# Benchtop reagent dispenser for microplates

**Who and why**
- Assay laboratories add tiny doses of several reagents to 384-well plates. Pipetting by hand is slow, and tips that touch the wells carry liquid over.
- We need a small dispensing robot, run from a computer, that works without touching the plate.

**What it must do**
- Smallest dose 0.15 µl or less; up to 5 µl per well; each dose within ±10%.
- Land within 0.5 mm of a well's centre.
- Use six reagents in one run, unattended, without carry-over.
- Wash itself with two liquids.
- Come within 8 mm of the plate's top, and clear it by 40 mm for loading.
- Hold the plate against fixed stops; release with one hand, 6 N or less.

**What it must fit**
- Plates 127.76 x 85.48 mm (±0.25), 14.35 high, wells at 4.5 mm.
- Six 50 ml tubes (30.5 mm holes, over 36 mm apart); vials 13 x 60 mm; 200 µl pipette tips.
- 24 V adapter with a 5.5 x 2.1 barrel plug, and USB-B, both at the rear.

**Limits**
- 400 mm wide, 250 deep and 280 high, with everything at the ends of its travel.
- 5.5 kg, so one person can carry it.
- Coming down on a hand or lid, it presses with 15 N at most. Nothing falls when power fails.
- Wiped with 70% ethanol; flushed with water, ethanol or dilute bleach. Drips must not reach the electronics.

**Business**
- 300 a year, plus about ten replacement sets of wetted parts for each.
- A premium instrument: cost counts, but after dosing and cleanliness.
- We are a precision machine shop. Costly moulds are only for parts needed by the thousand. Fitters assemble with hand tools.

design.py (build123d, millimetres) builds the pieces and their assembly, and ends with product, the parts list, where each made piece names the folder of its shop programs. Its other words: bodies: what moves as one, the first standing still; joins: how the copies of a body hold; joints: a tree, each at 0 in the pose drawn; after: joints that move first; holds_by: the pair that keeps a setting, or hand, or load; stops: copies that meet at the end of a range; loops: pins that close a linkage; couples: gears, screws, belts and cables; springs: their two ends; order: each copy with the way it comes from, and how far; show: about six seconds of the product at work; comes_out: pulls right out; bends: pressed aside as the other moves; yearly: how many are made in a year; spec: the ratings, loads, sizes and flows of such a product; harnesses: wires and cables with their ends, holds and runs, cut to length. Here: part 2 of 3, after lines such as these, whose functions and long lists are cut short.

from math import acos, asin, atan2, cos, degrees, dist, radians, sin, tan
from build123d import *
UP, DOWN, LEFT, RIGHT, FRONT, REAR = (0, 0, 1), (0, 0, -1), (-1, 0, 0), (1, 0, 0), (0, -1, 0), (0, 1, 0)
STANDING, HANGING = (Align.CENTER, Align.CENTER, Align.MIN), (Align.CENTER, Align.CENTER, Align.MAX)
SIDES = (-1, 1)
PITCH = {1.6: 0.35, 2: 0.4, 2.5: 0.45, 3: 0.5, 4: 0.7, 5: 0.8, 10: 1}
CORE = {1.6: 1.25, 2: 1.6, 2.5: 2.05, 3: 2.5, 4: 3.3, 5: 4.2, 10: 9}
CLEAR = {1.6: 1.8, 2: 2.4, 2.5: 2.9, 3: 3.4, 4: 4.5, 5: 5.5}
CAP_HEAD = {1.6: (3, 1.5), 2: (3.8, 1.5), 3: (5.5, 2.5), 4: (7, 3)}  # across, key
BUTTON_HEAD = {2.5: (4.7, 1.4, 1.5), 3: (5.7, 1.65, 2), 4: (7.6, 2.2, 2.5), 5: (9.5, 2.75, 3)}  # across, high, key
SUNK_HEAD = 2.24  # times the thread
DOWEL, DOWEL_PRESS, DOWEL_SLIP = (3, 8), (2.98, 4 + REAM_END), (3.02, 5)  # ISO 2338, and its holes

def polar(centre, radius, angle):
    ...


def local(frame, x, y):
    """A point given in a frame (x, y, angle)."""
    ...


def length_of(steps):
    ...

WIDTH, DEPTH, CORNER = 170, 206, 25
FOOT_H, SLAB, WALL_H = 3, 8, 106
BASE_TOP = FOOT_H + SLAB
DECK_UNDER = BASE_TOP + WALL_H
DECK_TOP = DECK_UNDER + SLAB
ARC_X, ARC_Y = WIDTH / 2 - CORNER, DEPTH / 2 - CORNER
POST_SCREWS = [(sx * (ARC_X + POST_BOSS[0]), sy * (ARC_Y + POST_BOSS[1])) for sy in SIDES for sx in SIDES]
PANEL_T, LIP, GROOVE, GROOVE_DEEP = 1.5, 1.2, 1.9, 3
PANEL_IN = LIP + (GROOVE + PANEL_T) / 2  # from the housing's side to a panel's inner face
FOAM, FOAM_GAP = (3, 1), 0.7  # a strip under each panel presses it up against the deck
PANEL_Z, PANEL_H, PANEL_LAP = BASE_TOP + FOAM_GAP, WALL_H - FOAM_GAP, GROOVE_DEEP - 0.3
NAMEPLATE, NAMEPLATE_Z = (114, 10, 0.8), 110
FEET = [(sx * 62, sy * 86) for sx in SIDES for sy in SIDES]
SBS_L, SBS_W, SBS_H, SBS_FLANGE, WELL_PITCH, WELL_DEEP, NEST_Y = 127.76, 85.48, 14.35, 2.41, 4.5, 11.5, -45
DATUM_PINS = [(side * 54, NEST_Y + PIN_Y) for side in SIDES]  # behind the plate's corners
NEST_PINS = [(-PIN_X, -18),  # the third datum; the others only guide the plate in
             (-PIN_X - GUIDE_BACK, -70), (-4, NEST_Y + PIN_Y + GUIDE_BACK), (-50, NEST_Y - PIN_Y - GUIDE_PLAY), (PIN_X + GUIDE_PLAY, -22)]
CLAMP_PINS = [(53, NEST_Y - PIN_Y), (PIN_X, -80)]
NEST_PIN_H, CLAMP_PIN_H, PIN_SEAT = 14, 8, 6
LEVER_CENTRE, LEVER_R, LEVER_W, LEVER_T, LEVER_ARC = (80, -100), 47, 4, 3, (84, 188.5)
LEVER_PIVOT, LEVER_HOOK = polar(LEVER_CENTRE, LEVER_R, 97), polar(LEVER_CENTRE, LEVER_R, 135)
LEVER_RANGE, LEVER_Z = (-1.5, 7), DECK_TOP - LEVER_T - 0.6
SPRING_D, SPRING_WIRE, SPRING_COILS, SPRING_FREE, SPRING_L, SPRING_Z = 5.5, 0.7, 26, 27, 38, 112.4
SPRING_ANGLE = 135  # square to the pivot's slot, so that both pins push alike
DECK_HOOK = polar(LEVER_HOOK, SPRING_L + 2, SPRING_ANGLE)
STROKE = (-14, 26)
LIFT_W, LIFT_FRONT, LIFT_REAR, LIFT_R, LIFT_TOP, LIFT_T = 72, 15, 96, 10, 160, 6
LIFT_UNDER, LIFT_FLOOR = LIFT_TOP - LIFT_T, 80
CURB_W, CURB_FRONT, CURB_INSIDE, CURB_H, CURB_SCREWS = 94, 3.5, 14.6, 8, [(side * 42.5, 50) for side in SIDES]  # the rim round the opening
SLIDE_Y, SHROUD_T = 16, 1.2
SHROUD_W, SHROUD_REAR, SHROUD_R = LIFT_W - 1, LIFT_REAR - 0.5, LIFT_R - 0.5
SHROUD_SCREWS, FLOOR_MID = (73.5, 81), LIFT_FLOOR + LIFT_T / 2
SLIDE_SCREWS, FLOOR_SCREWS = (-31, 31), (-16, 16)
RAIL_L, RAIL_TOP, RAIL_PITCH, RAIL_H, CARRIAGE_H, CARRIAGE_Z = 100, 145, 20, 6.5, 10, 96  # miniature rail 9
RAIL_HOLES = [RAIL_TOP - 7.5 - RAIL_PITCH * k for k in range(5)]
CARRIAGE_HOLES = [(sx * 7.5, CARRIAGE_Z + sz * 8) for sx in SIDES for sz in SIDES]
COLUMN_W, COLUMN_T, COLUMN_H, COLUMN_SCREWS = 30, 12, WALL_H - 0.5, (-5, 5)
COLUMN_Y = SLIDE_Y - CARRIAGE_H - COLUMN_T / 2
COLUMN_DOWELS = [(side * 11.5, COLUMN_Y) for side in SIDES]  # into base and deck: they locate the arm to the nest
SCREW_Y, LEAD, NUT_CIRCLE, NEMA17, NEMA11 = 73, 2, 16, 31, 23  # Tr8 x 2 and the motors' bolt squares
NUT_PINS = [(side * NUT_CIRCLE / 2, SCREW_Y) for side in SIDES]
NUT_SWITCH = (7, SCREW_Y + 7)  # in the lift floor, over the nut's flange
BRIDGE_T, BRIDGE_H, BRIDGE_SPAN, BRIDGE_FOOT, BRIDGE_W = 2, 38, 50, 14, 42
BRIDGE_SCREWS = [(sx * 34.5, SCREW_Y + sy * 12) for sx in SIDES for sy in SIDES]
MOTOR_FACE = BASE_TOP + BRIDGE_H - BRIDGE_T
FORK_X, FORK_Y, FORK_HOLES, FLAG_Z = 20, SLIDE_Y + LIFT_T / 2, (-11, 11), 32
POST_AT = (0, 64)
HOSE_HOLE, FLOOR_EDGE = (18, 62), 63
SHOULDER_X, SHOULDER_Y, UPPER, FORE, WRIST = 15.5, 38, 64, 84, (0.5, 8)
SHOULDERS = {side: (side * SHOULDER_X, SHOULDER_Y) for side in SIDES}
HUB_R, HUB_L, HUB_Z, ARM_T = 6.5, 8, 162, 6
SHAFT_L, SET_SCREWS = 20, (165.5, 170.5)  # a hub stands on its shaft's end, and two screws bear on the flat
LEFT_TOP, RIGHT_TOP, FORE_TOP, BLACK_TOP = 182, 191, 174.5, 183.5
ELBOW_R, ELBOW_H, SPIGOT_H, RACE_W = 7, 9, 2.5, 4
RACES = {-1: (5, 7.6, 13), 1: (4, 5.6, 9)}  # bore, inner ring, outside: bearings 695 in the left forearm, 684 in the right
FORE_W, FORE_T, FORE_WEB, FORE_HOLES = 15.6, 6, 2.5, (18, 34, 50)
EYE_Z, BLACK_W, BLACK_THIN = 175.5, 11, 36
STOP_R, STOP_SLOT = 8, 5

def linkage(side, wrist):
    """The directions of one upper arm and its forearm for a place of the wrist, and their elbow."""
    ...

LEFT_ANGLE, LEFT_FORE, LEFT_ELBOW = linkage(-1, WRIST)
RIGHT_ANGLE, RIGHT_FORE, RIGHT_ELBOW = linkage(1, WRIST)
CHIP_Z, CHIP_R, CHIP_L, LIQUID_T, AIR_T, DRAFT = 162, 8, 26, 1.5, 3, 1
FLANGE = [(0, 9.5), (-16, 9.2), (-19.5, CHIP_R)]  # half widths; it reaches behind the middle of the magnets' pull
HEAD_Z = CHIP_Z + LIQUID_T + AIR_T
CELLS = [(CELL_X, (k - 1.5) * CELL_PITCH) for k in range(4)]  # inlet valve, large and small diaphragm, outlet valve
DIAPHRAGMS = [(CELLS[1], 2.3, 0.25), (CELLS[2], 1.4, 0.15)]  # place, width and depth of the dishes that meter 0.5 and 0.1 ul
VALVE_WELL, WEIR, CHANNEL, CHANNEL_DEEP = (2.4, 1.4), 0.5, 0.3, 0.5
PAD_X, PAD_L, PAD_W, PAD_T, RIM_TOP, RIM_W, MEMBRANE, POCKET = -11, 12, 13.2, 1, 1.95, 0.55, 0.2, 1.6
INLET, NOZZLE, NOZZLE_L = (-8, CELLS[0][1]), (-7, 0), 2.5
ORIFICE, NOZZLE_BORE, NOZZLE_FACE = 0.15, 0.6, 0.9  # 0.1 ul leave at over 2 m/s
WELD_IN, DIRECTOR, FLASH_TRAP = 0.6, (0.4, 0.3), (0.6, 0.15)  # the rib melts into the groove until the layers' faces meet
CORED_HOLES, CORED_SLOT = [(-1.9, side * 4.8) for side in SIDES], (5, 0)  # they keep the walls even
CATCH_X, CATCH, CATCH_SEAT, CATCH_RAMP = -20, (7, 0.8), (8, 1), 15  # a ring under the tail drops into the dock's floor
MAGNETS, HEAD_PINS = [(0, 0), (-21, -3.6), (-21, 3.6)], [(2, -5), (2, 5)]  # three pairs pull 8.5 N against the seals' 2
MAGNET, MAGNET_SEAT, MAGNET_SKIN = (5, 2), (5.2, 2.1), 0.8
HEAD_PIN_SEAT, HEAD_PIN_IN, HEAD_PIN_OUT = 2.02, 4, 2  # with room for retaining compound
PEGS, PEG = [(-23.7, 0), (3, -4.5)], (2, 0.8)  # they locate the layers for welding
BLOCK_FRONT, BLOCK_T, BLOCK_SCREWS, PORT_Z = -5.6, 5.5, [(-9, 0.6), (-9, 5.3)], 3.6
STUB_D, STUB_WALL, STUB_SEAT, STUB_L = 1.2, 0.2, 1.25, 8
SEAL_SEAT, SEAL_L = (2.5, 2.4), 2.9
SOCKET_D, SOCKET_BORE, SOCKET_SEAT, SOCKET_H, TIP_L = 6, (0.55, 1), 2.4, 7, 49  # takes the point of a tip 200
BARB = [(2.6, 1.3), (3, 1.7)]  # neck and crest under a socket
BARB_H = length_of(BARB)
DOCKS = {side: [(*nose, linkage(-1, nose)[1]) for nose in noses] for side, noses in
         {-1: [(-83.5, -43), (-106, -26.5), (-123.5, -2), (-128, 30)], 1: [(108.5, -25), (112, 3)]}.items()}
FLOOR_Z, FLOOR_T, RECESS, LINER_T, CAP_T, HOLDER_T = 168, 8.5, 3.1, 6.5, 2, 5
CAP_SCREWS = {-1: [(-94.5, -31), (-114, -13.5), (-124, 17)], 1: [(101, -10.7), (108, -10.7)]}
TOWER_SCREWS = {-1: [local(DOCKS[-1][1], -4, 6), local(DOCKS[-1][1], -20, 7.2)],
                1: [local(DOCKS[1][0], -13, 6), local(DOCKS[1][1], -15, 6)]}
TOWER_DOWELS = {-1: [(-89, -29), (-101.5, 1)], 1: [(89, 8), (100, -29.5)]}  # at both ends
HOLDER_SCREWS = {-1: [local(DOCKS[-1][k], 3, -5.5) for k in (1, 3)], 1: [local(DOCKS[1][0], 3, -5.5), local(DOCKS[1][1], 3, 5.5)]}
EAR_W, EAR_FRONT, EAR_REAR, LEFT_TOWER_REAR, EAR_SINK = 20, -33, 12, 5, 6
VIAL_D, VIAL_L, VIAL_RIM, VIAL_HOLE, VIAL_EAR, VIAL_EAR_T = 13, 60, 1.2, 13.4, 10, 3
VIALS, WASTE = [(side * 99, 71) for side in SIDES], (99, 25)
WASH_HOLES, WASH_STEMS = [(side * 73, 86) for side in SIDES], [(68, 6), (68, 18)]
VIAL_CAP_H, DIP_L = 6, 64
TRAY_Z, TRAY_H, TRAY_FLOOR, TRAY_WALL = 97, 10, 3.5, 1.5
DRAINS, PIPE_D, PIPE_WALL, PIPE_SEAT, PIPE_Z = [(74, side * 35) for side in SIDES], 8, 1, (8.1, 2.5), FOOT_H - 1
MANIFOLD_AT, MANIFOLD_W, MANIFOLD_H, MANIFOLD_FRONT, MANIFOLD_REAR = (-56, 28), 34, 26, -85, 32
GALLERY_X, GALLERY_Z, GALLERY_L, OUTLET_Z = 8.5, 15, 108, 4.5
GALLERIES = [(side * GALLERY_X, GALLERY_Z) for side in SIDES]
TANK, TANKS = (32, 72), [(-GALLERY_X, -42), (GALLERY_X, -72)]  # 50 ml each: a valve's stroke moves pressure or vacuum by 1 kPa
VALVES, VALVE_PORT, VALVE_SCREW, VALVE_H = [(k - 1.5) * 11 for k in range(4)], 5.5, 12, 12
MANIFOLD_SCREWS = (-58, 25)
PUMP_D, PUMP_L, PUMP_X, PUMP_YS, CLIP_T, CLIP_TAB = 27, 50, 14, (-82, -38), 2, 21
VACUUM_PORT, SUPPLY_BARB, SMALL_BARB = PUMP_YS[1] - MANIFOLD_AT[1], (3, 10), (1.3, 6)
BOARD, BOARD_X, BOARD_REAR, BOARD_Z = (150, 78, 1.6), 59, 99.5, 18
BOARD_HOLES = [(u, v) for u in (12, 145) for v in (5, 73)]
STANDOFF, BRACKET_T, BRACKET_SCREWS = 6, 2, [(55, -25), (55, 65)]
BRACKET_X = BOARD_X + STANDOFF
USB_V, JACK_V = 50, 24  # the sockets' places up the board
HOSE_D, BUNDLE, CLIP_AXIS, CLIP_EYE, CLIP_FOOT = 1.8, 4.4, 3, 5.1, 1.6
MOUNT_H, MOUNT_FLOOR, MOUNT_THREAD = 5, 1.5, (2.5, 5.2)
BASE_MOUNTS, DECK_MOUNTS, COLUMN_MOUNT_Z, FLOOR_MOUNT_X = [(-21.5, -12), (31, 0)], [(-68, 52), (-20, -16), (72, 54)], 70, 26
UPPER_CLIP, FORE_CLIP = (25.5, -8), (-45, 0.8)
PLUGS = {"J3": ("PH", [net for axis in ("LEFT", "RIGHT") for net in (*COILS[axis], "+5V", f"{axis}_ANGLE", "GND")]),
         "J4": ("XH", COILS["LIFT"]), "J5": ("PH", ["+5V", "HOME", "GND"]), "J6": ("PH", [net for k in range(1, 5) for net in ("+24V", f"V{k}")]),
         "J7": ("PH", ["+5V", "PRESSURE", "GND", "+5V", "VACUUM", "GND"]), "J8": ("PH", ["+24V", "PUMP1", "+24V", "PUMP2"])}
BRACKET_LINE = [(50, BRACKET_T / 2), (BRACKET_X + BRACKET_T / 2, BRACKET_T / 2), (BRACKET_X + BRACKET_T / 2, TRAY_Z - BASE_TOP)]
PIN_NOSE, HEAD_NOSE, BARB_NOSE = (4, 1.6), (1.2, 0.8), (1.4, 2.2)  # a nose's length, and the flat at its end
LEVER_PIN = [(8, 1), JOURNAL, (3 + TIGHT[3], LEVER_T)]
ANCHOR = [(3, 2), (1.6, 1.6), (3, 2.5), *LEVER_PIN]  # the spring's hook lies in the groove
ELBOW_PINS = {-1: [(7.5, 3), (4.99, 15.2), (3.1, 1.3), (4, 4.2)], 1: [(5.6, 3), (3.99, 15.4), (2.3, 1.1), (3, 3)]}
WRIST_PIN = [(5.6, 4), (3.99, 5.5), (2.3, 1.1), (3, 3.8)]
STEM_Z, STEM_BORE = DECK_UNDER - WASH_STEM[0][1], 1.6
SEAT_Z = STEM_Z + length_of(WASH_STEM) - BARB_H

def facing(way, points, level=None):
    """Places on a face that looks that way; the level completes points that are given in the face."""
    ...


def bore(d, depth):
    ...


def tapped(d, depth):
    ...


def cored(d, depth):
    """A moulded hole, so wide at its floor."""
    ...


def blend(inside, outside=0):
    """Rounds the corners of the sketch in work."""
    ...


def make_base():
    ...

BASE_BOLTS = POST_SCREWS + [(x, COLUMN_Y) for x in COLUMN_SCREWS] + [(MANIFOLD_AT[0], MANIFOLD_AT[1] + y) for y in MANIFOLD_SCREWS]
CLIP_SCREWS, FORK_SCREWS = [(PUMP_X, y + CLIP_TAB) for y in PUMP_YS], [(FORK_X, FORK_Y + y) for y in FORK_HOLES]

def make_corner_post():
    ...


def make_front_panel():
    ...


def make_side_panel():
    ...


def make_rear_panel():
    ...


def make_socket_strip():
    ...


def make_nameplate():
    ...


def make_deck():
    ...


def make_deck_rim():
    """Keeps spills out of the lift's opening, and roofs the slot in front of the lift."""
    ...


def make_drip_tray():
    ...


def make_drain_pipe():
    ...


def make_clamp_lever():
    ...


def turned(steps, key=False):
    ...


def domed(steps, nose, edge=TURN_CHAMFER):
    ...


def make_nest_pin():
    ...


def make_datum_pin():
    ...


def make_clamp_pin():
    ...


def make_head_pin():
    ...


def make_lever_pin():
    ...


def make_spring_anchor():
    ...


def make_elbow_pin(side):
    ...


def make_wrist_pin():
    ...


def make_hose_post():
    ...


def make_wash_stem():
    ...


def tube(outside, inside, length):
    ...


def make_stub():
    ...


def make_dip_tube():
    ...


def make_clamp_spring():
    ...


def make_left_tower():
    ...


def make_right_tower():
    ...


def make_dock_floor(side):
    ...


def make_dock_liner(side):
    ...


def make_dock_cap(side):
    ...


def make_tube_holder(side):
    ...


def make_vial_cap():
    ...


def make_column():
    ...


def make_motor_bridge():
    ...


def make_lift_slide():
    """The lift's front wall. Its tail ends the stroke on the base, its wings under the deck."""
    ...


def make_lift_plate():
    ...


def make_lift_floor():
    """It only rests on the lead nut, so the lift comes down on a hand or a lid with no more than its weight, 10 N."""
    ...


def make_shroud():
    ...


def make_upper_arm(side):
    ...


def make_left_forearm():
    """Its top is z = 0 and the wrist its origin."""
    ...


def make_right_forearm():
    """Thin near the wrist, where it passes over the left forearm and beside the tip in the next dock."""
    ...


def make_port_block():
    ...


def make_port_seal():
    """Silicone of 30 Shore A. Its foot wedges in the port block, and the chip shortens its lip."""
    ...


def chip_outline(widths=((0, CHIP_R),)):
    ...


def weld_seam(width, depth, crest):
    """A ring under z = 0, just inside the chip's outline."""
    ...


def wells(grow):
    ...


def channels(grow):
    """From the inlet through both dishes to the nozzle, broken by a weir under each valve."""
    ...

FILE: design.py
def make_liquid_layer():
    """Air lays the membrane into a dish, and vacuum draws it flat against a stop: the dish holds the dose."""
    with BuildPart() as layer:
        with Locations(facing(DOWN, [(CATCH_X, 0)], -CATCH[1])):
            Cone(CATCH[0] / 2, CATCH[0] / 2 - 0.03, CATCH[1], align=HANGING)
            cored(CATCH[0] - 2.4, CATCH[1])
        split(bisect_by=Plane((CATCH_X + 4, 0, 0)).rotated((0, -CATCH_RAMP, 0)))  # nose first it rides into a dock, tail first it butts
        extrude(chip_outline(FLANGE), LIQUID_T)
        draft(layer.faces().group_by(Axis.Z)[-2], Plane.XY, DRAFT)
        with BuildSketch(Plane.XY.offset(LIQUID_T), mode=Mode.PRIVATE) as ways:
            channels(0)
        for way in ways.sketch.faces():
            extrude(-way, CHANNEL_DEEP, taper=2 * DRAFT, mode=Mode.SUBTRACT)
        for place, d, depth in DIAPHRAGMS:
            radius = d ** 2 / (8 * depth) + depth / 2
            with Locations((*place, LIQUID_T + radius - depth)):
                Sphere(radius, mode=Mode.SUBTRACT)
        with Locations(NOZZLE):
            Cone(NOZZLE_FACE / 2, 1.1, NOZZLE_L, align=HANGING)
        with Locations((*NOZZLE, LIQUID_T)):
            Cone(ORIFICE / 2, NOZZLE_BORE / 2, LIQUID_T + NOZZLE_L, align=HANGING, mode=Mode.SUBTRACT)
        with Locations((0, 0, LIQUID_T)):
            add(weld_seam(*FLASH_TRAP, FLASH_TRAP[0] - 0.1), mode=Mode.SUBTRACT)
        with Locations(facing(UP, PEGS, LIQUID_T)):
            cored(PEG[0] + 0.1, PEG[1] + 0.1)
    return layer.part


def make_air_layer():
    with BuildPart() as layer:
        extrude(chip_outline(), AIR_T, taper=DRAFT)
        with BuildSketch():
            with Locations((PAD_X, 0)):
                RectangleRounded(PAD_L + 0.4, PAD_W + 0.4, 1.2)
            with Locations(CORED_HOLES):
                Circle(1.5)
            with Locations(CORED_SLOT):
                SlotOverall(6.4, 2.4, rotation=90)
        extrude(amount=POCKET, taper=DRAFT, mode=Mode.SUBTRACT)
        for place, d, _ in DIAPHRAGMS:  # the stops
            with Locations((*place, POCKET)):
                Cone(d / 2, d / 2 + 0.03, POCKET - MEMBRANE, align=HANGING)
        with Locations((*INLET, AIR_T)):
            add(domed(BARB, BARB_NOSE, edge=0))
        with Locations((*INLET, AIR_T + BARB_H)):
            cored(0.6, AIR_T + BARB_H - POCKET)
        with Locations(CELLS):
            Cone(0.2, 0.35, AIR_T, align=STANDING, mode=Mode.SUBTRACT)
        with Locations(PEGS):
            Cone(PEG[0] / 2 - 0.03, PEG[0] / 2, PEG[1], align=HANGING)
        add(weld_seam(*DIRECTOR, 0.05))
        with Locations(facing(DOWN, MAGNETS, 0)):  # the liquid layer shuts the magnets in
            cored(MAGNET[0] + 0.15, AIR_T - MAGNET_SKIN)
        with Locations((*HEAD_PINS[0], AIR_T)):  # a hole and a slot for the head's pins
            cored(2.05, HEAD_PIN_OUT + 0.2)
        with BuildSketch(*facing(DOWN, HEAD_PINS[1:], AIR_T)):
            SlotOverall(2.4, 2.12, rotation=90)
        extrude(amount=HEAD_PIN_OUT + 0.2, taper=DRAFT, mode=Mode.SUBTRACT)
        with Locations(facing(UP, HEAD_PINS, AIR_T)):
            Cone(1, 1.5, 0.5, align=HANGING, mode=Mode.SUBTRACT)
    return layer.part


def make_valve_pad():
    """Liquid silicone of 30 Shore A. Only the rims and the lands over the channels are squeezed."""
    with BuildPart() as pad:
        with BuildSketch(), Locations((PAD_X, 0)):
            RectangleRounded(PAD_L, PAD_W, 1)
        extrude(amount=PAD_T)
        with BuildSketch():
            wells(RIM_W)
            channels(RIM_W + 0.15)
            with Locations(INLET):
                Circle(0.6 + RIM_W)
            blend(0.4)
        extrude(amount=RIM_TOP)
        with BuildSketch(Plane.XY.offset(MEMBRANE)):
            wells(0)
        extrude(amount=RIM_TOP, mode=Mode.SUBTRACT)
        with Locations(INLET):
            Hole(0.5)
    return pad.part


def make_socket():
    """Seals on a barb below, and on a tip's point or a nozzle above."""
    with BuildPart() as socket:
        with BuildSketch(Plane.XZ):
            seat, (throat, mouth) = SOCKET_SEAT / 2, (d / 2 for d in SOCKET_BORE)
            Polygon((seat, 0), (SOCKET_D / 2, 0), (SOCKET_D / 2, SOCKET_H), (1.2, SOCKET_H), (mouth, SOCKET_H - 0.5),
                    (throat, BARB_H), (seat, BARB_H), align=None)
        revolve()
    return socket.part


# Air and electronics

def make_manifold():
    width, height = MANIFOLD_W, MANIFOLD_H
    with BuildPart() as manifold:
        with Locations((0, (MANIFOLD_FRONT + MANIFOLD_REAR) / 2)):
            Box(width, MANIFOLD_REAR - MANIFOLD_FRONT, height, align=STANDING)
        with Locations(facing(REAR, GALLERIES, MANIFOLD_REAR)):  # pressure and vacuum; the sensors shut them
            bore(10, 10)
            bore(CORE[10], GALLERY_L)
        with Locations(facing(FRONT, GALLERIES[:1], MANIFOLD_FRONT)):
            tapped(5, 7)
        with Locations(facing(RIGHT, [(VACUUM_PORT, GALLERY_Z)], width / 2)):
            bore(5, width / 2 - GALLERY_X)
        with Locations(facing(UP, TANKS, height)):
            bore(5, height - GALLERY_Z)
        with Locations(facing(UP, [(0, y) for y in VALVES], height)):
            bore(2.5, height - OUTLET_Z + 1)
            with GridLocations(2 * VALVE_PORT, 1, 2, 1):
                bore(1.5, height - GALLERY_Z)
            with GridLocations(2 * VALVE_SCREW, 1, 2, 1):
                tapped(1.6, 4.6)
        with Locations(facing(RIGHT, [(y, OUTLET_Z) for y in VALVES], width / 2)):
            bore(3, 5)
            bore(CORE[3], width / 2 + 1)
        with Locations(facing(DOWN, [(0, y) for y in MANIFOLD_SCREWS], 0)):
            tapped(4, 9.5)
    return manifold.part


def make_board_bracket():
    with BuildPart() as bracket:
        with BuildSketch(Plane.XZ.offset(-BOARD_REAR + 6)):
            with BuildLine():
                FilletPolyline(*BRACKET_LINE, radius=1.5 * BRACKET_T)
            trace(line_width=BRACKET_T)
        extrude(amount=BOARD[0] - 4, dir=FRONT)
        with Locations(facing(UP, BRACKET_SCREWS, BRACKET_T)):
            bore(CLEAR[3], BRACKET_T)
        with Locations(facing(LEFT, [(BOARD_REAR - u, BOARD_Z + v - BASE_TOP) for u, v in BOARD_HOLES], BRACKET_X)):
            bore(4.2, BRACKET_T)
    return bracket.part


def make_controller_board():
    with BuildPart() as board:
        Box(*BOARD, align=Align.MIN)
        with Locations(BOARD_HOLES):
            Hole(1.6)
    return board.part


# Bought parts

def screw(kind, d, length):
    with BuildPart() as part:
        Cylinder(d / 2, length, align=HANGING)
        if kind == "ISO4762":
            top, key = d, CAP_HEAD[d][1]
            Cylinder(CAP_HEAD[d][0] / 2, top, align=STANDING)
        elif kind == "ISO7380":
            across, top, key = BUTTON_HEAD[d]
            Cylinder(across / 2, top, align=STANDING)
            fillet(part.edges().sort_by(Axis.Z)[-1], 0.75 * top)
        else:
            top, key = 0, d / 2 + 0.3
            if kind == "ISO10642":
                Cone(d / 2, SUNK_HEAD * d / 2, (SUNK_HEAD - 1) * d / 2, align=HANGING)
        with BuildSketch(Plane.XY.offset(top)):
            RegularPolygon(key / 2, 6, major_radius=False)
        extrude(amount=-0.45 * d, mode=Mode.SUBTRACT)
    return part.part


def rod(*steps):
    """A round part from z = 0 upward, by (diameter, length)."""
    with BuildPart() as part:
        level = 0
        for d, length in steps:
            with Locations((0, 0, level)):
                Cylinder(d / 2, length, align=STANDING)
            level += length
    return part.part


def make_foot():
    with BuildPart() as foot:
        Cone(6.7, 8, FOOT_H, align=HANGING)
    return foot.part


def make_dome_nut(d):
    flats = CAP_HEAD[d][0]
    with BuildPart() as nut:
        with BuildSketch():
            RegularPolygon(flats / 2, 6, major_radius=False)
        extrude(amount=0.8 * d)
        Cylinder(flats / 2 - 0.2, 2 * d, align=STANDING)
        fillet(nut.edges().sort_by(Axis.Z)[-1], flats / 2 - 0.4)
        with Locations(facing(DOWN, [(0, 0, 0)])):
            bore(d, 1.2 * d)
    return nut.part


def make_inner_ring(side):
    return tube(RACES[side][1], RACES[side][0], RACE_W)


def make_outer_ring(side):
    return tube(RACES[side][2], RACES[side][1] + 0.1, RACE_W)


def fitting(thread, key, barb, passage):
    """A hose barb or a sensor: thread and barb are (diameter, length); its seat is z = 0."""
    with BuildPart() as part:
        Cylinder(thread[0] / 2, thread[1], align=HANGING)
        with BuildSketch():
            RegularPolygon(key / 2, 6, major_radius=False)
        extrude(amount=0.4 * key)
        Cylinder(barb[0] / 2, barb[1], align=STANDING)
        if passage:
            Hole(passage / 2)
    return part.part


def stepper(side, length, holes, thread, deep, shaft):
    with BuildPart() as motor:
        Box(side, side, length, align=HANGING)
        chamfer(motor.edges().filter_by(Axis.Z), side / 10)
        Cylinder(11, 2, align=STANDING)
        with Locations((0, 0, 2)):
            bore(shaft + 0.2, 12)
        with GridLocations(holes, holes, 2, 2):
            bore(thread, deep)
    return motor.part


def make_arm_shaft():
    with BuildPart() as shaft:
        with Locations((0, 0, SHAFT_L)):
            Cylinder(2.495, SHAFT_L + 9.8, align=HANGING)
        chamfer(shaft.edges().sort_by(Axis.Z)[-1], 0.6)
        with Locations((-4.5, 0, SHAFT_L)):
            Box(5, 5, 12, align=HANGING, mode=Mode.SUBTRACT)  # the flat
    return shaft.part


def make_lead_nut():
    with BuildPart() as nut:
        Cylinder(11, 3.5, align=HANGING)
        with Locations((0, 0, -5)):
            Cylinder(5.1, 15, align=STANDING)
        Hole(4.05)
        with PolarLocations(NUT_CIRCLE / 2, 4):
            Hole(1.5)
    return nut.part


def rail_section(play, length):
    with BuildPart(mode=Mode.PRIVATE) as bar:
        Box(9 + 2 * play, length, RAIL_H + play, align=STANDING)
        with Locations([(side * (4.5 + play), 0, 4) for side in SIDES]):
            Box(1.6, length, 1.4 - 2 * play, mode=Mode.SUBTRACT)  # ball tracks
    return bar.part


def make_rail():
    with BuildPart() as rail:
        add(rail_section(0, RAIL_L))
        with Locations([(0, z - RAIL_TOP + RAIL_L / 2, RAIL_H) for z in RAIL_HOLES]):
            bore(3.5, RAIL_H)
            bore(6, 3.5)
    return rail.part


def make_carriage():
    with BuildPart() as carriage:
        with Locations((0, 0, CARRIAGE_H)):
            Box(20, 39.9, 8, align=HANGING)
            with GridLocations(15, 16, 2, 2):
                bore(3, 3)
        add(rail_section(0.1, 40), mode=Mode.SUBTRACT)
    return carriage.part


def make_home_sensor():
    with BuildPart() as fork:
        Box(7, 29, 3, align=STANDING)
        Box(7, 15, 14, align=STANDING)
        with Locations((0, 0, 4)):
            Box(7, 8, 10, align=STANDING, mode=Mode.SUBTRACT)
        with Locations([(0, y) for y in FORK_HOLES]):
            Hole(1.6)
    return fork.part


def make_nut_switch():
    """Its plunger reaches through the lift floor and rests on the nut."""
    with BuildPart() as switch:
        add(fitting((5, 7), 7, (5, 12), 0))
        Cylinder(0.75, LIFT_T + 2, align=HANGING)
    return switch.part


def make_usb_socket():
    with BuildPart() as socket:
        Box(16, 12, 11, align=(Align.MIN, Align.CENTER, Align.MIN))
        with Locations((0, 0, 5.9)):
            Box(9, 8.7, 8, align=(Align.MIN, Align.CENTER, Align.CENTER), mode=Mode.SUBTRACT)
            Box(9, 5.6, 3.2, align=(Align.MIN, Align.CENTER, Align.CENTER))  # tongue
    return socket.part


def make_power_socket():
    with BuildPart() as socket:
        Box(14, 9, 11, align=(Align.MIN, Align.CENTER, Align.MIN))
        with Locations(facing(LEFT, [(0, 6.4)], 0)):
            bore(6.4, 10)
            Cylinder(1, 10, align=HANGING)  # pin
    return socket.part


def make_valve():
    with BuildPart() as valve:
        Box(30, 10, VALVE_H, align=STANDING)
        with Locations((0, 0, VALVE_H)):
            Box(17, 10, 6, align=STANDING)  # coil
        with GridLocations(2 * VALVE_SCREW, 1, 2, 1):
            Hole(CLEAR[1.6] / 2)
        with Locations(facing(DOWN, [(x, 0) for x in (-VALVE_PORT, 0, VALVE_PORT)], 0)):
            bore(1.5, 3)
    return valve.part


def make_pump_clip():
    radius = PUMP_D / 2 + CLIP_T
    with BuildPart() as clip:
        with BuildSketch(Plane.YZ):
            Rectangle(CLIP_TAB + 6, CLIP_T, align=Align.MIN)
            with Locations((0, radius)):
                Circle(radius)
                Circle(PUMP_D / 2, mode=Mode.SUBTRACT)
        extrude(amount=6, both=True)
        with Locations((0, CLIP_TAB, CLIP_T)):
            bore(CLEAR[5], CLIP_T)
    return clip.part


def make_reservoir():
    with BuildPart() as tank:
        Cylinder(TANK[0] / 2, TANK[1], align=STANDING)
        fillet(tank.edges().filter_by(GeomType.CIRCLE), 1)
        Cylinder(2.5, 5, align=HANGING)
        with Locations((0, 0, TANK[1] - 1)):
            bore(TANK[0] - 1.6, TANK[1] - 3)
            bore(2.5, TANK[1] + 4)
    return tank.part


def make_foam_strip(span):
    with BuildPart() as strip:
        Box(2 * span - 1, *FOAM, align=STANDING)
    return strip.part


def make_tie_mount():
    with BuildPart() as mount:
        Box(13, 8, MOUNT_H, align=STANDING)
        with Locations((0, 0, 3)):
            Box(13, 3, 1.1, align=STANDING, mode=Mode.SUBTRACT)
        with Locations((0, 0, MOUNT_H)):
            bore(5.2, MOUNT_H - MOUNT_FLOOR)
            bore(CLEAR[MOUNT_THREAD[0]], MOUNT_H)
    return mount.part


def make_hose_clip():
    with BuildPart() as clip:
        with BuildSketch(Plane.YZ):
            Rectangle(CLIP_EYE + 2, CLIP_FOOT, align=Align.MIN)
            with Locations((0, CLIP_AXIS)):
                Circle(CLIP_AXIS)
                Circle(BUNDLE / 2, mode=Mode.SUBTRACT)
        extrude(amount=2.5, both=True)
        with Locations((0, CLIP_EYE, CLIP_FOOT)):
            bore(2.2, CLIP_FOOT)
    return clip.part


def make_grommet():
    with BuildPart() as grommet:
        add(rod((10, 1), (8, LIFT_T), (10, 1)))
        Hole(2.5)
    return grommet.part


def make_vial():
    with BuildPart() as vial:
        Cylinder(VIAL_D / 2, VIAL_L, align=HANGING)
        fillet(vial.edges().sort_by(Axis.Z)[0], 2)
        Cylinder(7.5, VIAL_RIM, align=STANDING)
        with Locations((0, 0, VIAL_RIM)):
            bore(VIAL_D - 2, VIAL_L - 0.5)
    return vial.part


def make_tip():
    with BuildPart() as tip:
        with BuildSketch(Plane.XZ):
            Polygon((0.25, 0), (0.45, 0), (2.6, 32), (3.2, 32), (3.5, TIP_L), (2.6, TIP_L), (2.1, 32), align=None)
        revolve()
    return tip.part


def make_microplate():
    with BuildPart() as plate:
        with BuildSketch():
            RectangleRounded(SBS_L, SBS_W, 3.2)
        extrude(amount=SBS_FLANGE)
        with BuildSketch() as body:
            Rectangle(SBS_L - 3.5, SBS_W - 3.5)
            chamfer(body.vertices().group_by(Axis.X)[-1].sort_by(Axis.Y)[-1], 4)
        extrude(amount=SBS_H - WELL_DEEP)
        Box(SBS_L - 6, SBS_W - 10, 1.8, align=STANDING, mode=Mode.SUBTRACT)
        wells = [Wire.make_rect(3.7, 3.7).moved(place) for place in GridLocations(WELL_PITCH, WELL_PITCH, 24, 16)]
        extrude(Face(body.face().outer_wire(), wells).moved(Pos(Z=SBS_H - WELL_DEEP)), WELL_DEEP, dir=UP)
    return plate.part


def pose(place, z, angle=0):
    return Pos(*place[:2], z) * Rot(Z=angle)


def screws(kind, d, length, places):
    part = screw(kind, d, length)
    return [place * part for place in places]


def copies(part, places):
    return [place * part for place in places]


if __name__ == "__main__":
    head = (*WRIST, LEFT_FORE)
    on_head = lambda points, z, way=UP: [pose(head, 0, LEFT_FORE) * place for place in facing(way, points, z)]
    upper_arms = [pose(SHOULDERS[-1], 0, LEFT_ANGLE), pose(SHOULDERS[1], 0, RIGHT_ANGLE)]
    races = {-1: [pose(LEFT_ELBOW, FORE_TOP - ELBOW_H + k * RACE_W) for k in range(2)],
             1: [pose(RIGHT_ELBOW, BLACK_TOP - ELBOW_H + k * RACE_W) for k in range(2)] + [pose(WRIST, EYE_Z)]}
    manifold = pose(MANIFOLD_AT, BASE_TOP)
    board = Plane((BOARD_X, BOARD_REAR, BOARD_Z), x_dir=FRONT, z_dir=LEFT).location
    board_holes = [(BOARD_REAR - u, BOARD_Z + v) for u, v in BOARD_HOLES]
    liner_z, cap_z = FLOOR_Z + FLOOR_T, FLOOR_Z + FLOOR_T + LINER_T
    rear = Plane((0, DEPTH / 2 - PANEL_IN, PANEL_Z), LEFT, REAR).location
    inset = PANEL_IN - PANEL_T / 2
    dowels = [(*at, z - DOWEL[1] / 2) for places, ends in ((COLUMN_DOWELS, (BASE_TOP, BASE_TOP + COLUMN_H)), *[(TOWER_DOWELS[side], (DECK_TOP, FLOOR_Z)) for side in SIDES])
              for z in ends for at in places]
    clips = [upper_arms[0] * facing(DOWN, [UPPER_CLIP], LEFT_TOP - ARM_T)[0], *on_head([FORE_CLIP], FORE_TOP - FORE_WEB, DOWN)]
    supplies = facing(FRONT, GALLERIES[:1], MANIFOLD_FRONT) + facing(RIGHT, [(VACUUM_PORT, GALLERY_Z)], MANIFOLD_W / 2)
    base_mounts = facing(UP, BASE_MOUNTS, BASE_TOP)
    floor_mounts = facing(FRONT, [(side * FLOOR_MOUNT_X, FLOOR_MID + 1) for side in SIDES], FLOOR_EDGE)
    cross_mounts = facing(FRONT, [(0, COLUMN_MOUNT_Z)], COLUMN_Y - COLUMN_T / 2) + facing(DOWN, DECK_MOUNTS[1:2], DECK_UNDER)
    mounts = base_mounts + floor_mounts + [place * Rot(Z=90) for place in cross_mounts] + facing(DOWN, DECK_MOUNTS[::2], DECK_UNDER)
    assembly = Compound(children=[
        Pos(Z=FOOT_H) * make_base(),  # Base-1
        *copies(make_foot(), facing(UP, FEET, FOOT_H)),  # Foot
        *copies(make_corner_post(), [Pos(sx * ARC_X, sy * ARC_Y, BASE_TOP + WALL_H / 2) * Rot(180 * (sy < 0), 180 * (sx < 0), 0) for sy in SIDES for sx in SIDES]),  # Corner post
        Plane((0, PANEL_IN - DEPTH / 2, PANEL_Z), RIGHT, FRONT).location * make_front_panel(),  # Front panel-1
        *copies(make_side_panel(), [Plane((s * (WIDTH / 2 - PANEL_IN), 0, PANEL_Z), (0, s, 0), (s, 0, 0)).location for s in SIDES]),  # Side panel
        rear * make_rear_panel(),  # Rear panel-1
        rear * Pos(Z=PANEL_T) * make_socket_strip(),  # Socket strip-1
        *copies(make_foam_strip(ARC_X), [pose((0, side * (DEPTH / 2 - inset)), BASE_TOP) for side in SIDES]),  # Short foam strip
        *copies(make_foam_strip(ARC_Y), [pose((side * (WIDTH / 2 - inset), 0), BASE_TOP, 90) for side in SIDES]),  # Long foam strip
        facing(FRONT, [(0, NAMEPLATE_Z)], PANEL_IN - PANEL_T - DEPTH / 2)[0] * make_nameplate(),  # Nameplate-1
        Pos(Z=DECK_UNDER) * make_deck(),  # Deck-1
        Pos(Z=DECK_TOP) * make_deck_rim(),  # Deck rim-1
        *screws("ISO10642", 2.5, 12, facing(UP, CURB_SCREWS, DECK_TOP + CURB_H)),  # Rim screw
        Pos(Z=TRAY_Z) * make_drip_tray(),  # Drip tray-1
        *copies(make_drain_pipe(), facing(UP, DRAINS, PIPE_Z)),  # Drain pipe
        *copies(turned([DOWEL]), facing(UP, dowels)),  # Dowel
        *screws("ISO4762", 4, 12, facing(DOWN, BASE_BOLTS, FOOT_H + 4.5)),  # Base screw
        *screws("ISO7380", 4, 16, facing(UP, POST_SCREWS[:2], DECK_TOP)),  # Front deck screw
        *screws("ISO10642", 4, 16, facing(UP, POST_SCREWS[2:], DECK_TOP)),  # Rear deck screw
        *copies(make_nest_pin(), facing(UP, NEST_PINS, DECK_TOP - PIN_SEAT)),  # Nest pin
        *copies(make_datum_pin(), facing(UP, DATUM_PINS, DECK_TOP - PIN_SEAT)),  # Datum pin
        Pos(Z=LEVER_Z) * make_clamp_lever(),  # Clamp lever-1
        *copies(make_clamp_pin(), facing(UP, CLAMP_PINS, LEVER_Z)),  # Clamp pin
        pose(LEVER_PIVOT, LEVER_Z + LEVER_T - length_of(LEVER_PIN)) * make_lever_pin(),  # Lever pin-1
        *copies(make_spring_anchor(), facing(UP, [LEVER_HOOK, DECK_HOOK], LEVER_Z + LEVER_T - length_of(ANCHOR))),  # Spring anchor
        pose(LEVER_HOOK, SPRING_Z, SPRING_ANGLE) * facing(RIGHT, [(1, 0, 0)])[0] * make_clamp_spring(),  # Clamp spring-1
        Pos(0, NEST_Y, DECK_TOP) * make_microplate(),  # Microplate-1
        Pos(Z=DECK_TOP) * make_left_tower(),  # Left tower-1
        Pos(Z=DECK_TOP) * make_right_tower(),  # Right tower-1
        Pos(Z=FLOOR_Z) * make_dock_floor(-1),  # Left dock floor-1
        Pos(Z=FLOOR_Z) * make_dock_floor(1),  # Right dock floor-1
        Pos(Z=liner_z) * make_dock_liner(-1),  # Left dock liner-1
        Pos(Z=liner_z) * make_dock_liner(1),  # Right dock liner-1
        Pos(Z=cap_z) * make_dock_cap(-1),  # Left dock cap-1
        Pos(Z=cap_z) * make_dock_cap(1),  # Right dock cap-1
        Pos(Z=FLOOR_Z - HOLDER_T) * make_tube_holder(-1),  # Left tube holder-1
        Pos(Z=FLOOR_Z - HOLDER_T) * make_tube_holder(1),  # Right tube holder-1
        *copies(rod(MAGNET), facing(DOWN, [dock[:2] for dock in DOCKS[-1] + DOCKS[1]], liner_z - RECESS - MAGNET_SKIN)),  # Dock magnet
        *screws("ISO4762", 4, 50, facing(DOWN, TOWER_SCREWS[-1] + TOWER_SCREWS[1], DECK_UNDER + EAR_SINK)),  # Tower screw
        *screws("ISO7380", 4, 10, facing(DOWN, HOLDER_SCREWS[-1] + HOLDER_SCREWS[1], FLOOR_Z - HOLDER_T)),  # Holder screw
        *screws("ISO10642", 2, 16, facing(UP, CAP_SCREWS[-1] + CAP_SCREWS[1], cap_z + CAP_T)),  # Dock screw
        *copies(make_vial(), facing(UP, VIALS, DECK_TOP) + facing(UP, [WASTE], liner_z)),  # Vial
        *copies(make_vial_cap(), facing(UP, VIALS, DECK_TOP + VIAL_RIM)),  # Vial cap
        *copies(make_dip_tube(), facing(DOWN, VIALS, DECK_TOP + VIAL_RIM + VIAL_CAP_H + 4)),  # Dip tube
        *copies(make_wash_stem(), facing(UP, WASH_STEMS, STEM_Z)),  # Wash stem
        *copies(fitting((3, 3), 5.5, SMALL_BARB, 0.8), facing(DOWN, WASH_STEMS, STEM_Z)),  # Check valve
        *copies(make_socket(), facing(UP, WASH_STEMS, SEAT_Z)),  # Wash seat
        *copies(make_stub(), on_head([(y, HEAD_Z + PORT_Z) for _, y in CELLS], STUB_L / 2 - CHIP_L, LEFT)),  # Stub
        Pos(0, COLUMN_Y, BASE_TOP) * make_column(),  # Column-1
        facing(FRONT, [(0, CARRIAGE_Z)], SLIDE_Y)[0] * make_carriage(),  # Carriage-1
        *screws("ISO4762", 3, 10, facing(FRONT, CARRIAGE_HOLES, SLIDE_Y - CARRIAGE_H - 7.5)),  # Carriage screw
        facing(FRONT, [(0, RAIL_TOP - RAIL_L / 2)], SLIDE_Y)[0] * make_rail(),  # Rail-1
        *screws("ISO4762", 3, 8, facing(FRONT, [(0, z) for z in RAIL_HOLES], SLIDE_Y - 3)),  # Rail screw
        Pos(0, SCREW_Y, BASE_TOP) * make_motor_bridge(),  # Motor bridge-1
        Pos(0, SCREW_Y, MOTOR_FACE) * stepper(42.3, 34, NEMA17, 3, 4.5, 8),  # Lift motor-1
        Pos(0, SCREW_Y, MOTOR_FACE - 9.8) * rod((8, 79.8)),  # Lead screw-1
        Pos(0, SCREW_Y, LIFT_FLOOR) * make_lead_nut(),  # Lead nut-1
        *screws("ISO7380", 3, 6, facing(UP, [(sx * NEMA17 / 2, SCREW_Y + sy * NEMA17 / 2) for sx in SIDES for sy in SIDES], BASE_TOP + BRIDGE_H)),  # Lift motor screw
        *screws("ISO4762", 3, 8, facing(UP, BRIDGE_SCREWS + BRACKET_SCREWS, BASE_TOP + BRIDGE_T) + facing(UP, FORK_SCREWS, BASE_TOP + 3)),  # Chassis screw
        Pos(FORK_X, FORK_Y, BASE_TOP) * make_home_sensor(),  # Home sensor-1
        Pos(Y=SLIDE_Y) * make_lift_slide(),  # Lift slide-1
        Pos(Z=LIFT_UNDER) * make_lift_plate(),  # Lift plate-1
        Pos(Z=LIFT_FLOOR) * make_lift_floor(),  # Lift floor-1
        Pos(Z=LIFT_FLOOR) * make_shroud(),  # Shroud-1
        *screws("ISO7380", 3, 35, facing(DOWN, NUT_PINS, LIFT_FLOOR - 3.5)),  # Nut screw
        pose(NUT_SWITCH, LIFT_FLOOR + LIFT_T + 2) * make_nut_switch(),  # Nut switch-1
        *screws("ISO7380", 3, 12, facing(FRONT, [(x, FLOOR_MID + 1) for x in FLOOR_SCREWS], SLIDE_Y) + facing(UP, [(x, SLIDE_Y + LIFT_T / 2) for x in SLIDE_SCREWS], LIFT_TOP)),  # Slide screw
        *screws("ISO7380", 3, 6, [place for s in SIDES for place in facing((s, 0, 0), [(y, FLOOR_MID + 1) for y in SHROUD_SCREWS], s * SHROUD_W / 2)]),  # Shroud screw
        facing(DOWN, [POST_AT], LIFT_TOP + 32)[0] * make_hose_post(),  # Hose post-1
        *copies(stepper(28, 60, NEMA11, 2.5, 2.5, 5), facing(UP, SHOULDERS.values(), LIFT_UNDER)),  # Arm motor
        *copies(make_arm_shaft(), [arm * Pos(Z=LIFT_UNDER) for arm in upper_arms]),  # Arm shaft
        *screws("ISO7380", 2.5, 8, facing(UP, [(x + sx * NEMA11 / 2, y + sy * NEMA11 / 2) for x, y in SHOULDERS.values() for sx in SIDES for sy in SIDES], LIFT_TOP)),  # Arm motor screw
        upper_arms[0] * Pos(Z=HUB_Z) * make_upper_arm(-1),  # Left upper arm-1
        upper_arms[1] * Pos(Z=HUB_Z) * make_upper_arm(1),  # Right upper arm-1
        *screws("ISO4026", 3, 4, [arm * place for arm in upper_arms for place in facing(LEFT, [(0, z) for z in SET_SCREWS], -6)]),  # Set screw
        *copies(turned([DOWEL]), [arm * Pos(STOP_R, 0, HUB_Z - DOWEL[1] / 2) for arm in upper_arms]),  # Stop pin
        pose(WRIST, FORE_TOP, LEFT_FORE) * make_left_forearm(),  # Left forearm-1
        pose(WRIST, BLACK_TOP, RIGHT_FORE) * make_right_forearm(),  # Right forearm-1
        *copies(make_inner_ring(-1), races[-1]),  # Left inner ring
        *copies(make_outer_ring(-1), races[-1]),  # Left outer ring
        *copies(make_inner_ring(1), races[1]),  # Right inner ring
        *copies(make_outer_ring(1), races[1]),  # Right outer ring
        races[-1][0] * Pos(Z=-ELBOW_PINS[-1][0][1]) * make_elbow_pin(-1),  # Left elbow pin-1
        races[1][0] * Pos(Z=-ELBOW_PINS[1][0][1]) * make_elbow_pin(1),  # Right elbow pin-1
        pose(LEFT_ELBOW, LEFT_TOP) * make_dome_nut(4),  # Left dome nut-1
        pose(RIGHT_ELBOW, RIGHT_TOP) * make_dome_nut(3),  # Right dome nut-1
        facing(DOWN, [WRIST], EYE_Z + RACE_W + WRIST_PIN[0][1])[0] * make_wrist_pin(),  # Wrist pin-1
        pose(WRIST, HEAD_Z, LEFT_FORE) * make_port_block(),  # Port block-1
        *screws("ISO10642", 2, 6, on_head(BLOCK_SCREWS, FORE_TOP)),  # Block screw
        *copies(make_port_seal(), on_head(CELLS, HEAD_Z + SEAL_SEAT[1], DOWN)),  # Port seal
        *copies(make_head_pin(), on_head(HEAD_PINS, HEAD_Z + HEAD_PIN_IN, DOWN)),  # Head pin
        *copies(rod(MAGNET), on_head(MAGNETS, HEAD_Z + MAGNET_SEAT[1], DOWN)),  # Head magnet
        *copies(rod(MAGNET), on_head(MAGNETS, HEAD_Z - MAGNET_SKIN, DOWN)),  # Chip magnet
        pose(WRIST, CHIP_Z, LEFT_FORE) * make_liquid_layer(),  # Liquid layer-1
        pose(WRIST, CHIP_Z + LIQUID_T, LEFT_FORE) * make_valve_pad(),  # Valve pad-1
        pose(WRIST, CHIP_Z + LIQUID_T, LEFT_FORE) * make_air_layer(),  # Air layer-1
        on_head([INLET], HEAD_Z)[0] * make_socket(),  # Inlet socket-1
        on_head([INLET], HEAD_Z + BARB_H + 0.2)[0] * make_tip(),  # Pipette tip-1
        manifold * make_manifold(),  # Manifold-1
        *copies(make_valve(), [manifold * Pos(0, y, MANIFOLD_H) for y in VALVES]),  # Valve
        *screws("ISO4762", 1.6, 16, [manifold * Pos(s * VALVE_SCREW, y, MANIFOLD_H + VALVE_H) for y in VALVES for s in SIDES]),  # Valve screw
        *copies(fitting((3, 3), 4.5, SMALL_BARB, 0.8), [manifold * place for place in facing(RIGHT, [(y, OUTLET_Z) for y in VALVES], MANIFOLD_W / 2)]),  # Outlet barb
        *copies(fitting((5, 4), 8, SUPPLY_BARB, 2), [manifold * place for place in supplies]),  # Supply barb
        *copies(make_reservoir(), [manifold * place for place in facing(UP, TANKS, MANIFOLD_H)]),  # Reservoir
        *copies(fitting((10, 7), 12, (11, 18), 0), [manifold * place for place in facing(REAR, GALLERIES, MANIFOLD_REAR)]),  # Pressure sensor
        *copies(rod((PUMP_D, PUMP_L), (3, 7)), facing(LEFT, [(y, BASE_TOP + CLIP_T + PUMP_D / 2) for y in PUMP_YS], PUMP_X + PUMP_L / 2)),  # Pump
        *copies(make_pump_clip(), facing(UP, [(PUMP_X, y) for y in PUMP_YS], BASE_TOP)),  # Pump clip
        *screws("ISO7380", 5, 8, facing(UP, CLIP_SCREWS, BASE_TOP + CLIP_T)),  # Clip screw
        Pos(Z=BASE_TOP) * make_board_bracket(),  # Board bracket-1
        *copies(tube(4.2, 3, STANDOFF + BRACKET_T), facing(LEFT, board_holes, BRACKET_X + BRACKET_T)),  # Standoff
        board * make_controller_board(),  # Controller board-1
        board * Pos(0, USB_V, BOARD[2]) * make_usb_socket(),  # USB socket-1
        board * Pos(0, JACK_V, BOARD[2]) * make_power_socket(),  # Power socket-1
        *screws("ISO7380", 3, 6, facing(LEFT, board_holes, BOARD_X - BOARD[2])),  # Board screw
        *copies(make_tie_mount(), mounts),  # Tie mount
        *screws("ISO7380", 2.5, 6, [place * Pos(Z=MOUNT_FLOOR) for place in mounts]),  # Mount screw
        *copies(make_hose_clip(), clips),  # Hose clip
        *screws("ISO4762", 2, 4, [place * Pos(0, CLIP_EYE, CLIP_FOOT) for place in clips]),  # Hose clip screw
        pose(HOSE_HOLE, LIFT_UNDER - 1) * make_grommet(),  # Grommet-1
    ])


def each(name, last, first=1):
    return [f"{name}-{k}" for k in range(first, last + 1)]


def made(material, finish, *names, **more):
    return {name: {"folder": name.lower().replace(" ", "_"), "material": material, "finish": finish, **more} for name in names}


def bought(what, material, finish, grams, **more):
    return {"bought": what, "material": material, "finish": finish, "grams": grams, **more}


def thread(male, d, start, end, pitch=None):
    return {"male": male, "d": d, "pitch": pitch or PITCH[d], "from": start, "to": end}

def tip_thread(steps):
    length = length_of(steps)
    return [thread(True, steps[-1][0], [0, 0, length - steps[-1][1]], [0, 0, length])]


def square_of_threads(d, across, along, top, deep):
    return [thread(False, d, [sx * across / 2, sy * along / 2, top], [sx * across / 2, sy * along / 2, top - deep]) for sx in SIDES for sy in SIDES]


def put(names, way=UP, travel=30, **more):
    return {"put": [names] if isinstance(names, str) else names, "from": way, "travel": travel, **more}


def heading(angle):
    return [*polar((0, 0), 1, angle), 0]


def hinge(name, on, moves, at, z, **more):
    return {"name": name, "type": "hinge", "on": on, "moves": moves, "at": [*at, z], "axis": UP, **more}


def loose(name, on, at, z, travel):
    return {"name": name, "type": "slide", "on": on, "moves": name, "at": [*at, z], "axis": UP, "range": [0, travel], "loose": True}


def turns(wrist):
    return {"left shoulder": linkage(-1, wrist)[0] - LEFT_ANGLE, "right shoulder": linkage(1, wrist)[0] - RIGHT_ANGLE}


def visit(wrist, lift, seconds, **more):
    return {"move": turns(wrist) | {"lead screw": TURN * lift} | more, "seconds": seconds}


def over(place):
    """Where the wrist stands when the nozzle is over that place."""
    wrist = place
    for _ in range(5):
        wrist = polar(place, -NOZZLE[0], linkage(-1, wrist)[1])
    return wrist


def well(column, row):
    return over(((column - 12.5) * WELL_PITCH, NEST_Y + (8.5 - row) * WELL_PITCH))


def act(name, grip, at, curve, hold="Base-1", **more):
    return {"act": name, "from": curve[0][0], "to": curve[-1][0], "grip": grip, "at": at, "hold": hold, "curve": curve, "source": "worked", **more}


def plugs(*refs):
    return {ref: {"board": "Controller board-1", "ref": ref} for ref in refs}


def terminal(on, by, at, out, row=RIGHT, **more):
    return {"on": on, "by": by, "at": at, "out": out, "row": row, **more}


def tie(mount, at, along, **more):
    return {"tie": f"Tie mount-{mount}", "at": at, "along": along, **more}


def wires(ref, units, gauge, colours, amps):
    """Pin by pin from one of the board's plugs to its units."""
    count = len(colours)
    return [[net, f"{ref}.{k + 1}", f"{units[k // count]}.{k % count + 1}", f"{gauge} {colours[k % count]}", amps[k % count]] for k, net in enumerate(PLUGS[ref][1])]


def hose(start, finish, d=HOSE_D, of="PU"):
    return {"kind": f"white {of} hose", "d": d, "from": start, "to": finish}


ALUMINIUM, SHEET, STAINLESS = "aluminium 6061-T6", "aluminium 5052-H32", "stainless steel 303"
GREEN, POLISHED, MILKY = "#5cc22e paint", "polished stainless steel", "#e6eeea rubber"
LIFT_MOTOR = "lead screw stepper motor 17 x 34, Tr8 x 2, 70 long, 1.3 A"
ARM_MOTOR = "NEMA stepper motor 11, 28 x 60, D shaft 5, 0.12 N m, 0.67 A, with 12-bit PWM absolute encoder"
GUIDE = f"profile rail and carriage miniature 9, long, stainless, {RAIL_L} long, 2.55 kN"
DOCK_LIFT = FLOOR_Z + FLOOR_T - RECESS - CHIP_Z
CARRY_LIFT = DOCK_LIFT + (RECESS - LIQUID_T + CATCH[1]) / 2  # the catch clears the dock's floor, and the flange its liner
CHANNEL_Z = CHIP_Z + LIQUID_T - CHANNEL_DEEP / 2
CHIP_DROP = 10  # the head rises so far from a docked chip
DOCK_WAY = [local(DOCKS[1][1], *point) for point in ((-36, 0), (-24, 0), (-16, 0), (-8, 0.5), (-4, 0.4), (0, 0))]
WASH_LIFT = SEAT_Z + SOCKET_H - CHIP_Z + NOZZLE_L - 1.2
TURN = -360 / LEAD  # of the lead screw for 1 mm of lift
RAISED = {"lead screw": TURN * STROKE[1]}
FOAM_STRIPS = each("Short foam strip", 2) + each("Long foam strip", 2)

# Wires and hoses
UPPER_FRAME, FORE_FRAME = (*SHOULDERS[-1], LEFT_ANGLE), (*WRIST, LEFT_FORE)
PHASES, SIGNAL, SUPPLY = ("black", "green", "red", "blue"), ("orange", "white", "grey"), ("red", "black")
MANIFOLD_X, MANIFOLD_Y, GALLERY_LEVEL, PUMP_Z = *MANIFOLD_AT, BASE_TOP + GALLERY_Z, BASE_TOP + CLIP_T + PUMP_D / 2
TIED = MOUNT_H + 2.6  # from a mount's foot to its bundle
LAST_INSIDE = "Base screw-5"

DRIVES = {
    "name": "Drives", "after": LAST_INSIDE,
    "ends": {**plugs("J3", "J4", "J5"), "lift": terminal("Lift motor-1", "JST PH 4", [0, SCREW_Y - 21.15, 19], FRONT, after="@lift drive"),
             "left": terminal("Arm motor-1", "JST PH 7", [-SHOULDER_X, SHOULDER_Y + 14, 101], REAR, after="@motors"),
             "right": terminal("Arm motor-2", "JST PH 7", [SHOULDER_X, SHOULDER_Y + 14, 101], REAR, after="@motors"),
             "nut": terminal("Nut switch-1", "lead", [*NUT_SWITCH, LIFT_FLOOR + LIFT_T + 14], UP, after="@motors"),
             "home": terminal("Home sensor-1", "lead", [FORK_X + 3.5, FORK_Y + 6, 19], RIGHT, UP)},
    "holds": {"join": {"at": [36, -14, 34], "along": DOWN}, "base": tie(2, [*BASE_MOUNTS[1], BASE_TOP + TIED + 0.4], REAR),
              "floor": tie(4, [FLOOR_MOUNT_X, FLOOR_EDGE - TIED, FLOOR_MID + 1], UP, after="@motors")},
    "runs": [["J3", 50, "join"], ["J4", 14, "join"], ["J5", 65, "join"], ["join", 26, "base"], ["base", 30, "home"],
             ["base", 80, [27, 36, 17], [8, 36, 19], "lift"], {"via": ["base", 125, [31, 40, 30], "floor"], "cover": "braid"},
             ["floor", 38, [24, 63, 104], "right"], ["floor", 72, [20, 62, 110], [-8, 62, 108], "left"],
             ["floor", 52, [18, 74, 108], "nut"]],
    "wires": [wire for wire in wires("J3", ("left", "right"), "AWG26 flex", PHASES + SIGNAL, [0.4] * 4 + [0.02] * 3) if wire[2] != "left.6"]
    + [["LEFT_ANGLE", start, end, "AWG26 flex white", 0.02] for start, end in (("J3.6", "nut.1"), ("nut.2", "left.6"))]  # the nut's switch breaks this signal
    + wires("J4", ["lift"], "AWG24", PHASES, [0.225] * 4) + wires("J5", ["home"], "AWG26", SIGNAL, [0.02] * 3)}
AIR_CONTROL = {
    "name": "Air control", "after": LAST_INSIDE,
    "ends": {**plugs("J6", "J7"),
             **{name: terminal(name, "lead", [MANIFOLD_X, MANIFOLD_Y + y, BASE_TOP + MANIFOLD_H + VALVE_H + 6], UP) for name, y in zip(each("Valve", 4), VALVES)},
             **{name: terminal(name, "lead", [MANIFOLD_X + side * GALLERY_X, MANIFOLD_Y + MANIFOLD_REAR + 18, GALLERY_LEVEL], REAR)
                for name, side in zip(each("Pressure sensor", 2), SIDES)}},
    "holds": {"column": tie(5, [0, COLUMN_Y - COLUMN_T / 2 - TIED, COLUMN_MOUNT_Z], LEFT),
              "fan": {"at": [-44, 4, 72], "along": heading(125)}, "rear": {"at": [MANIFOLD_X, 84, 52], "along": DOWN}},
    "runs": [["J6", 58, [20, -13, 70], "column"], ["J7", 66, [20, -14, 72], "column"], {"via": ["column", 55, "fan"], "cover": "ties"},
             *[["fan", length, [MANIFOLD_X + 2, MANIFOLD_Y + y - 2, 66], name] for name, y, length in zip(each("Valve", 4), VALVES, (26, 34, 45, 55))],
             ["fan", 95, [MANIFOLD_X, 55, 72], "rear"], *[["rear", 33, name] for name in each("Pressure sensor", 2)]],
    "wires": wires("J6", each("Valve", 4), "AWG26", SUPPLY, [0.05] * 2) + wires("J7", each("Pressure sensor", 2), "AWG26", SIGNAL, [0.01] * 3)}
PUMP_LEADS = {
    "name": "Pumps", "after": "Clip screw-1",
    "ends": {**plugs("J8"), **{name: terminal(name, "lead", [PUMP_X + PUMP_L / 2, y, PUMP_Z], RIGHT, REAR) for name, y in zip(each("Pump", 2), PUMP_YS)}},
    "runs": [["J8", 75, "Pump-1"], ["J8", 50, "Pump-2"]], "wires": wires("J8", each("Pump", 2), "AWG26", SUPPLY, [0.17] * 2)}
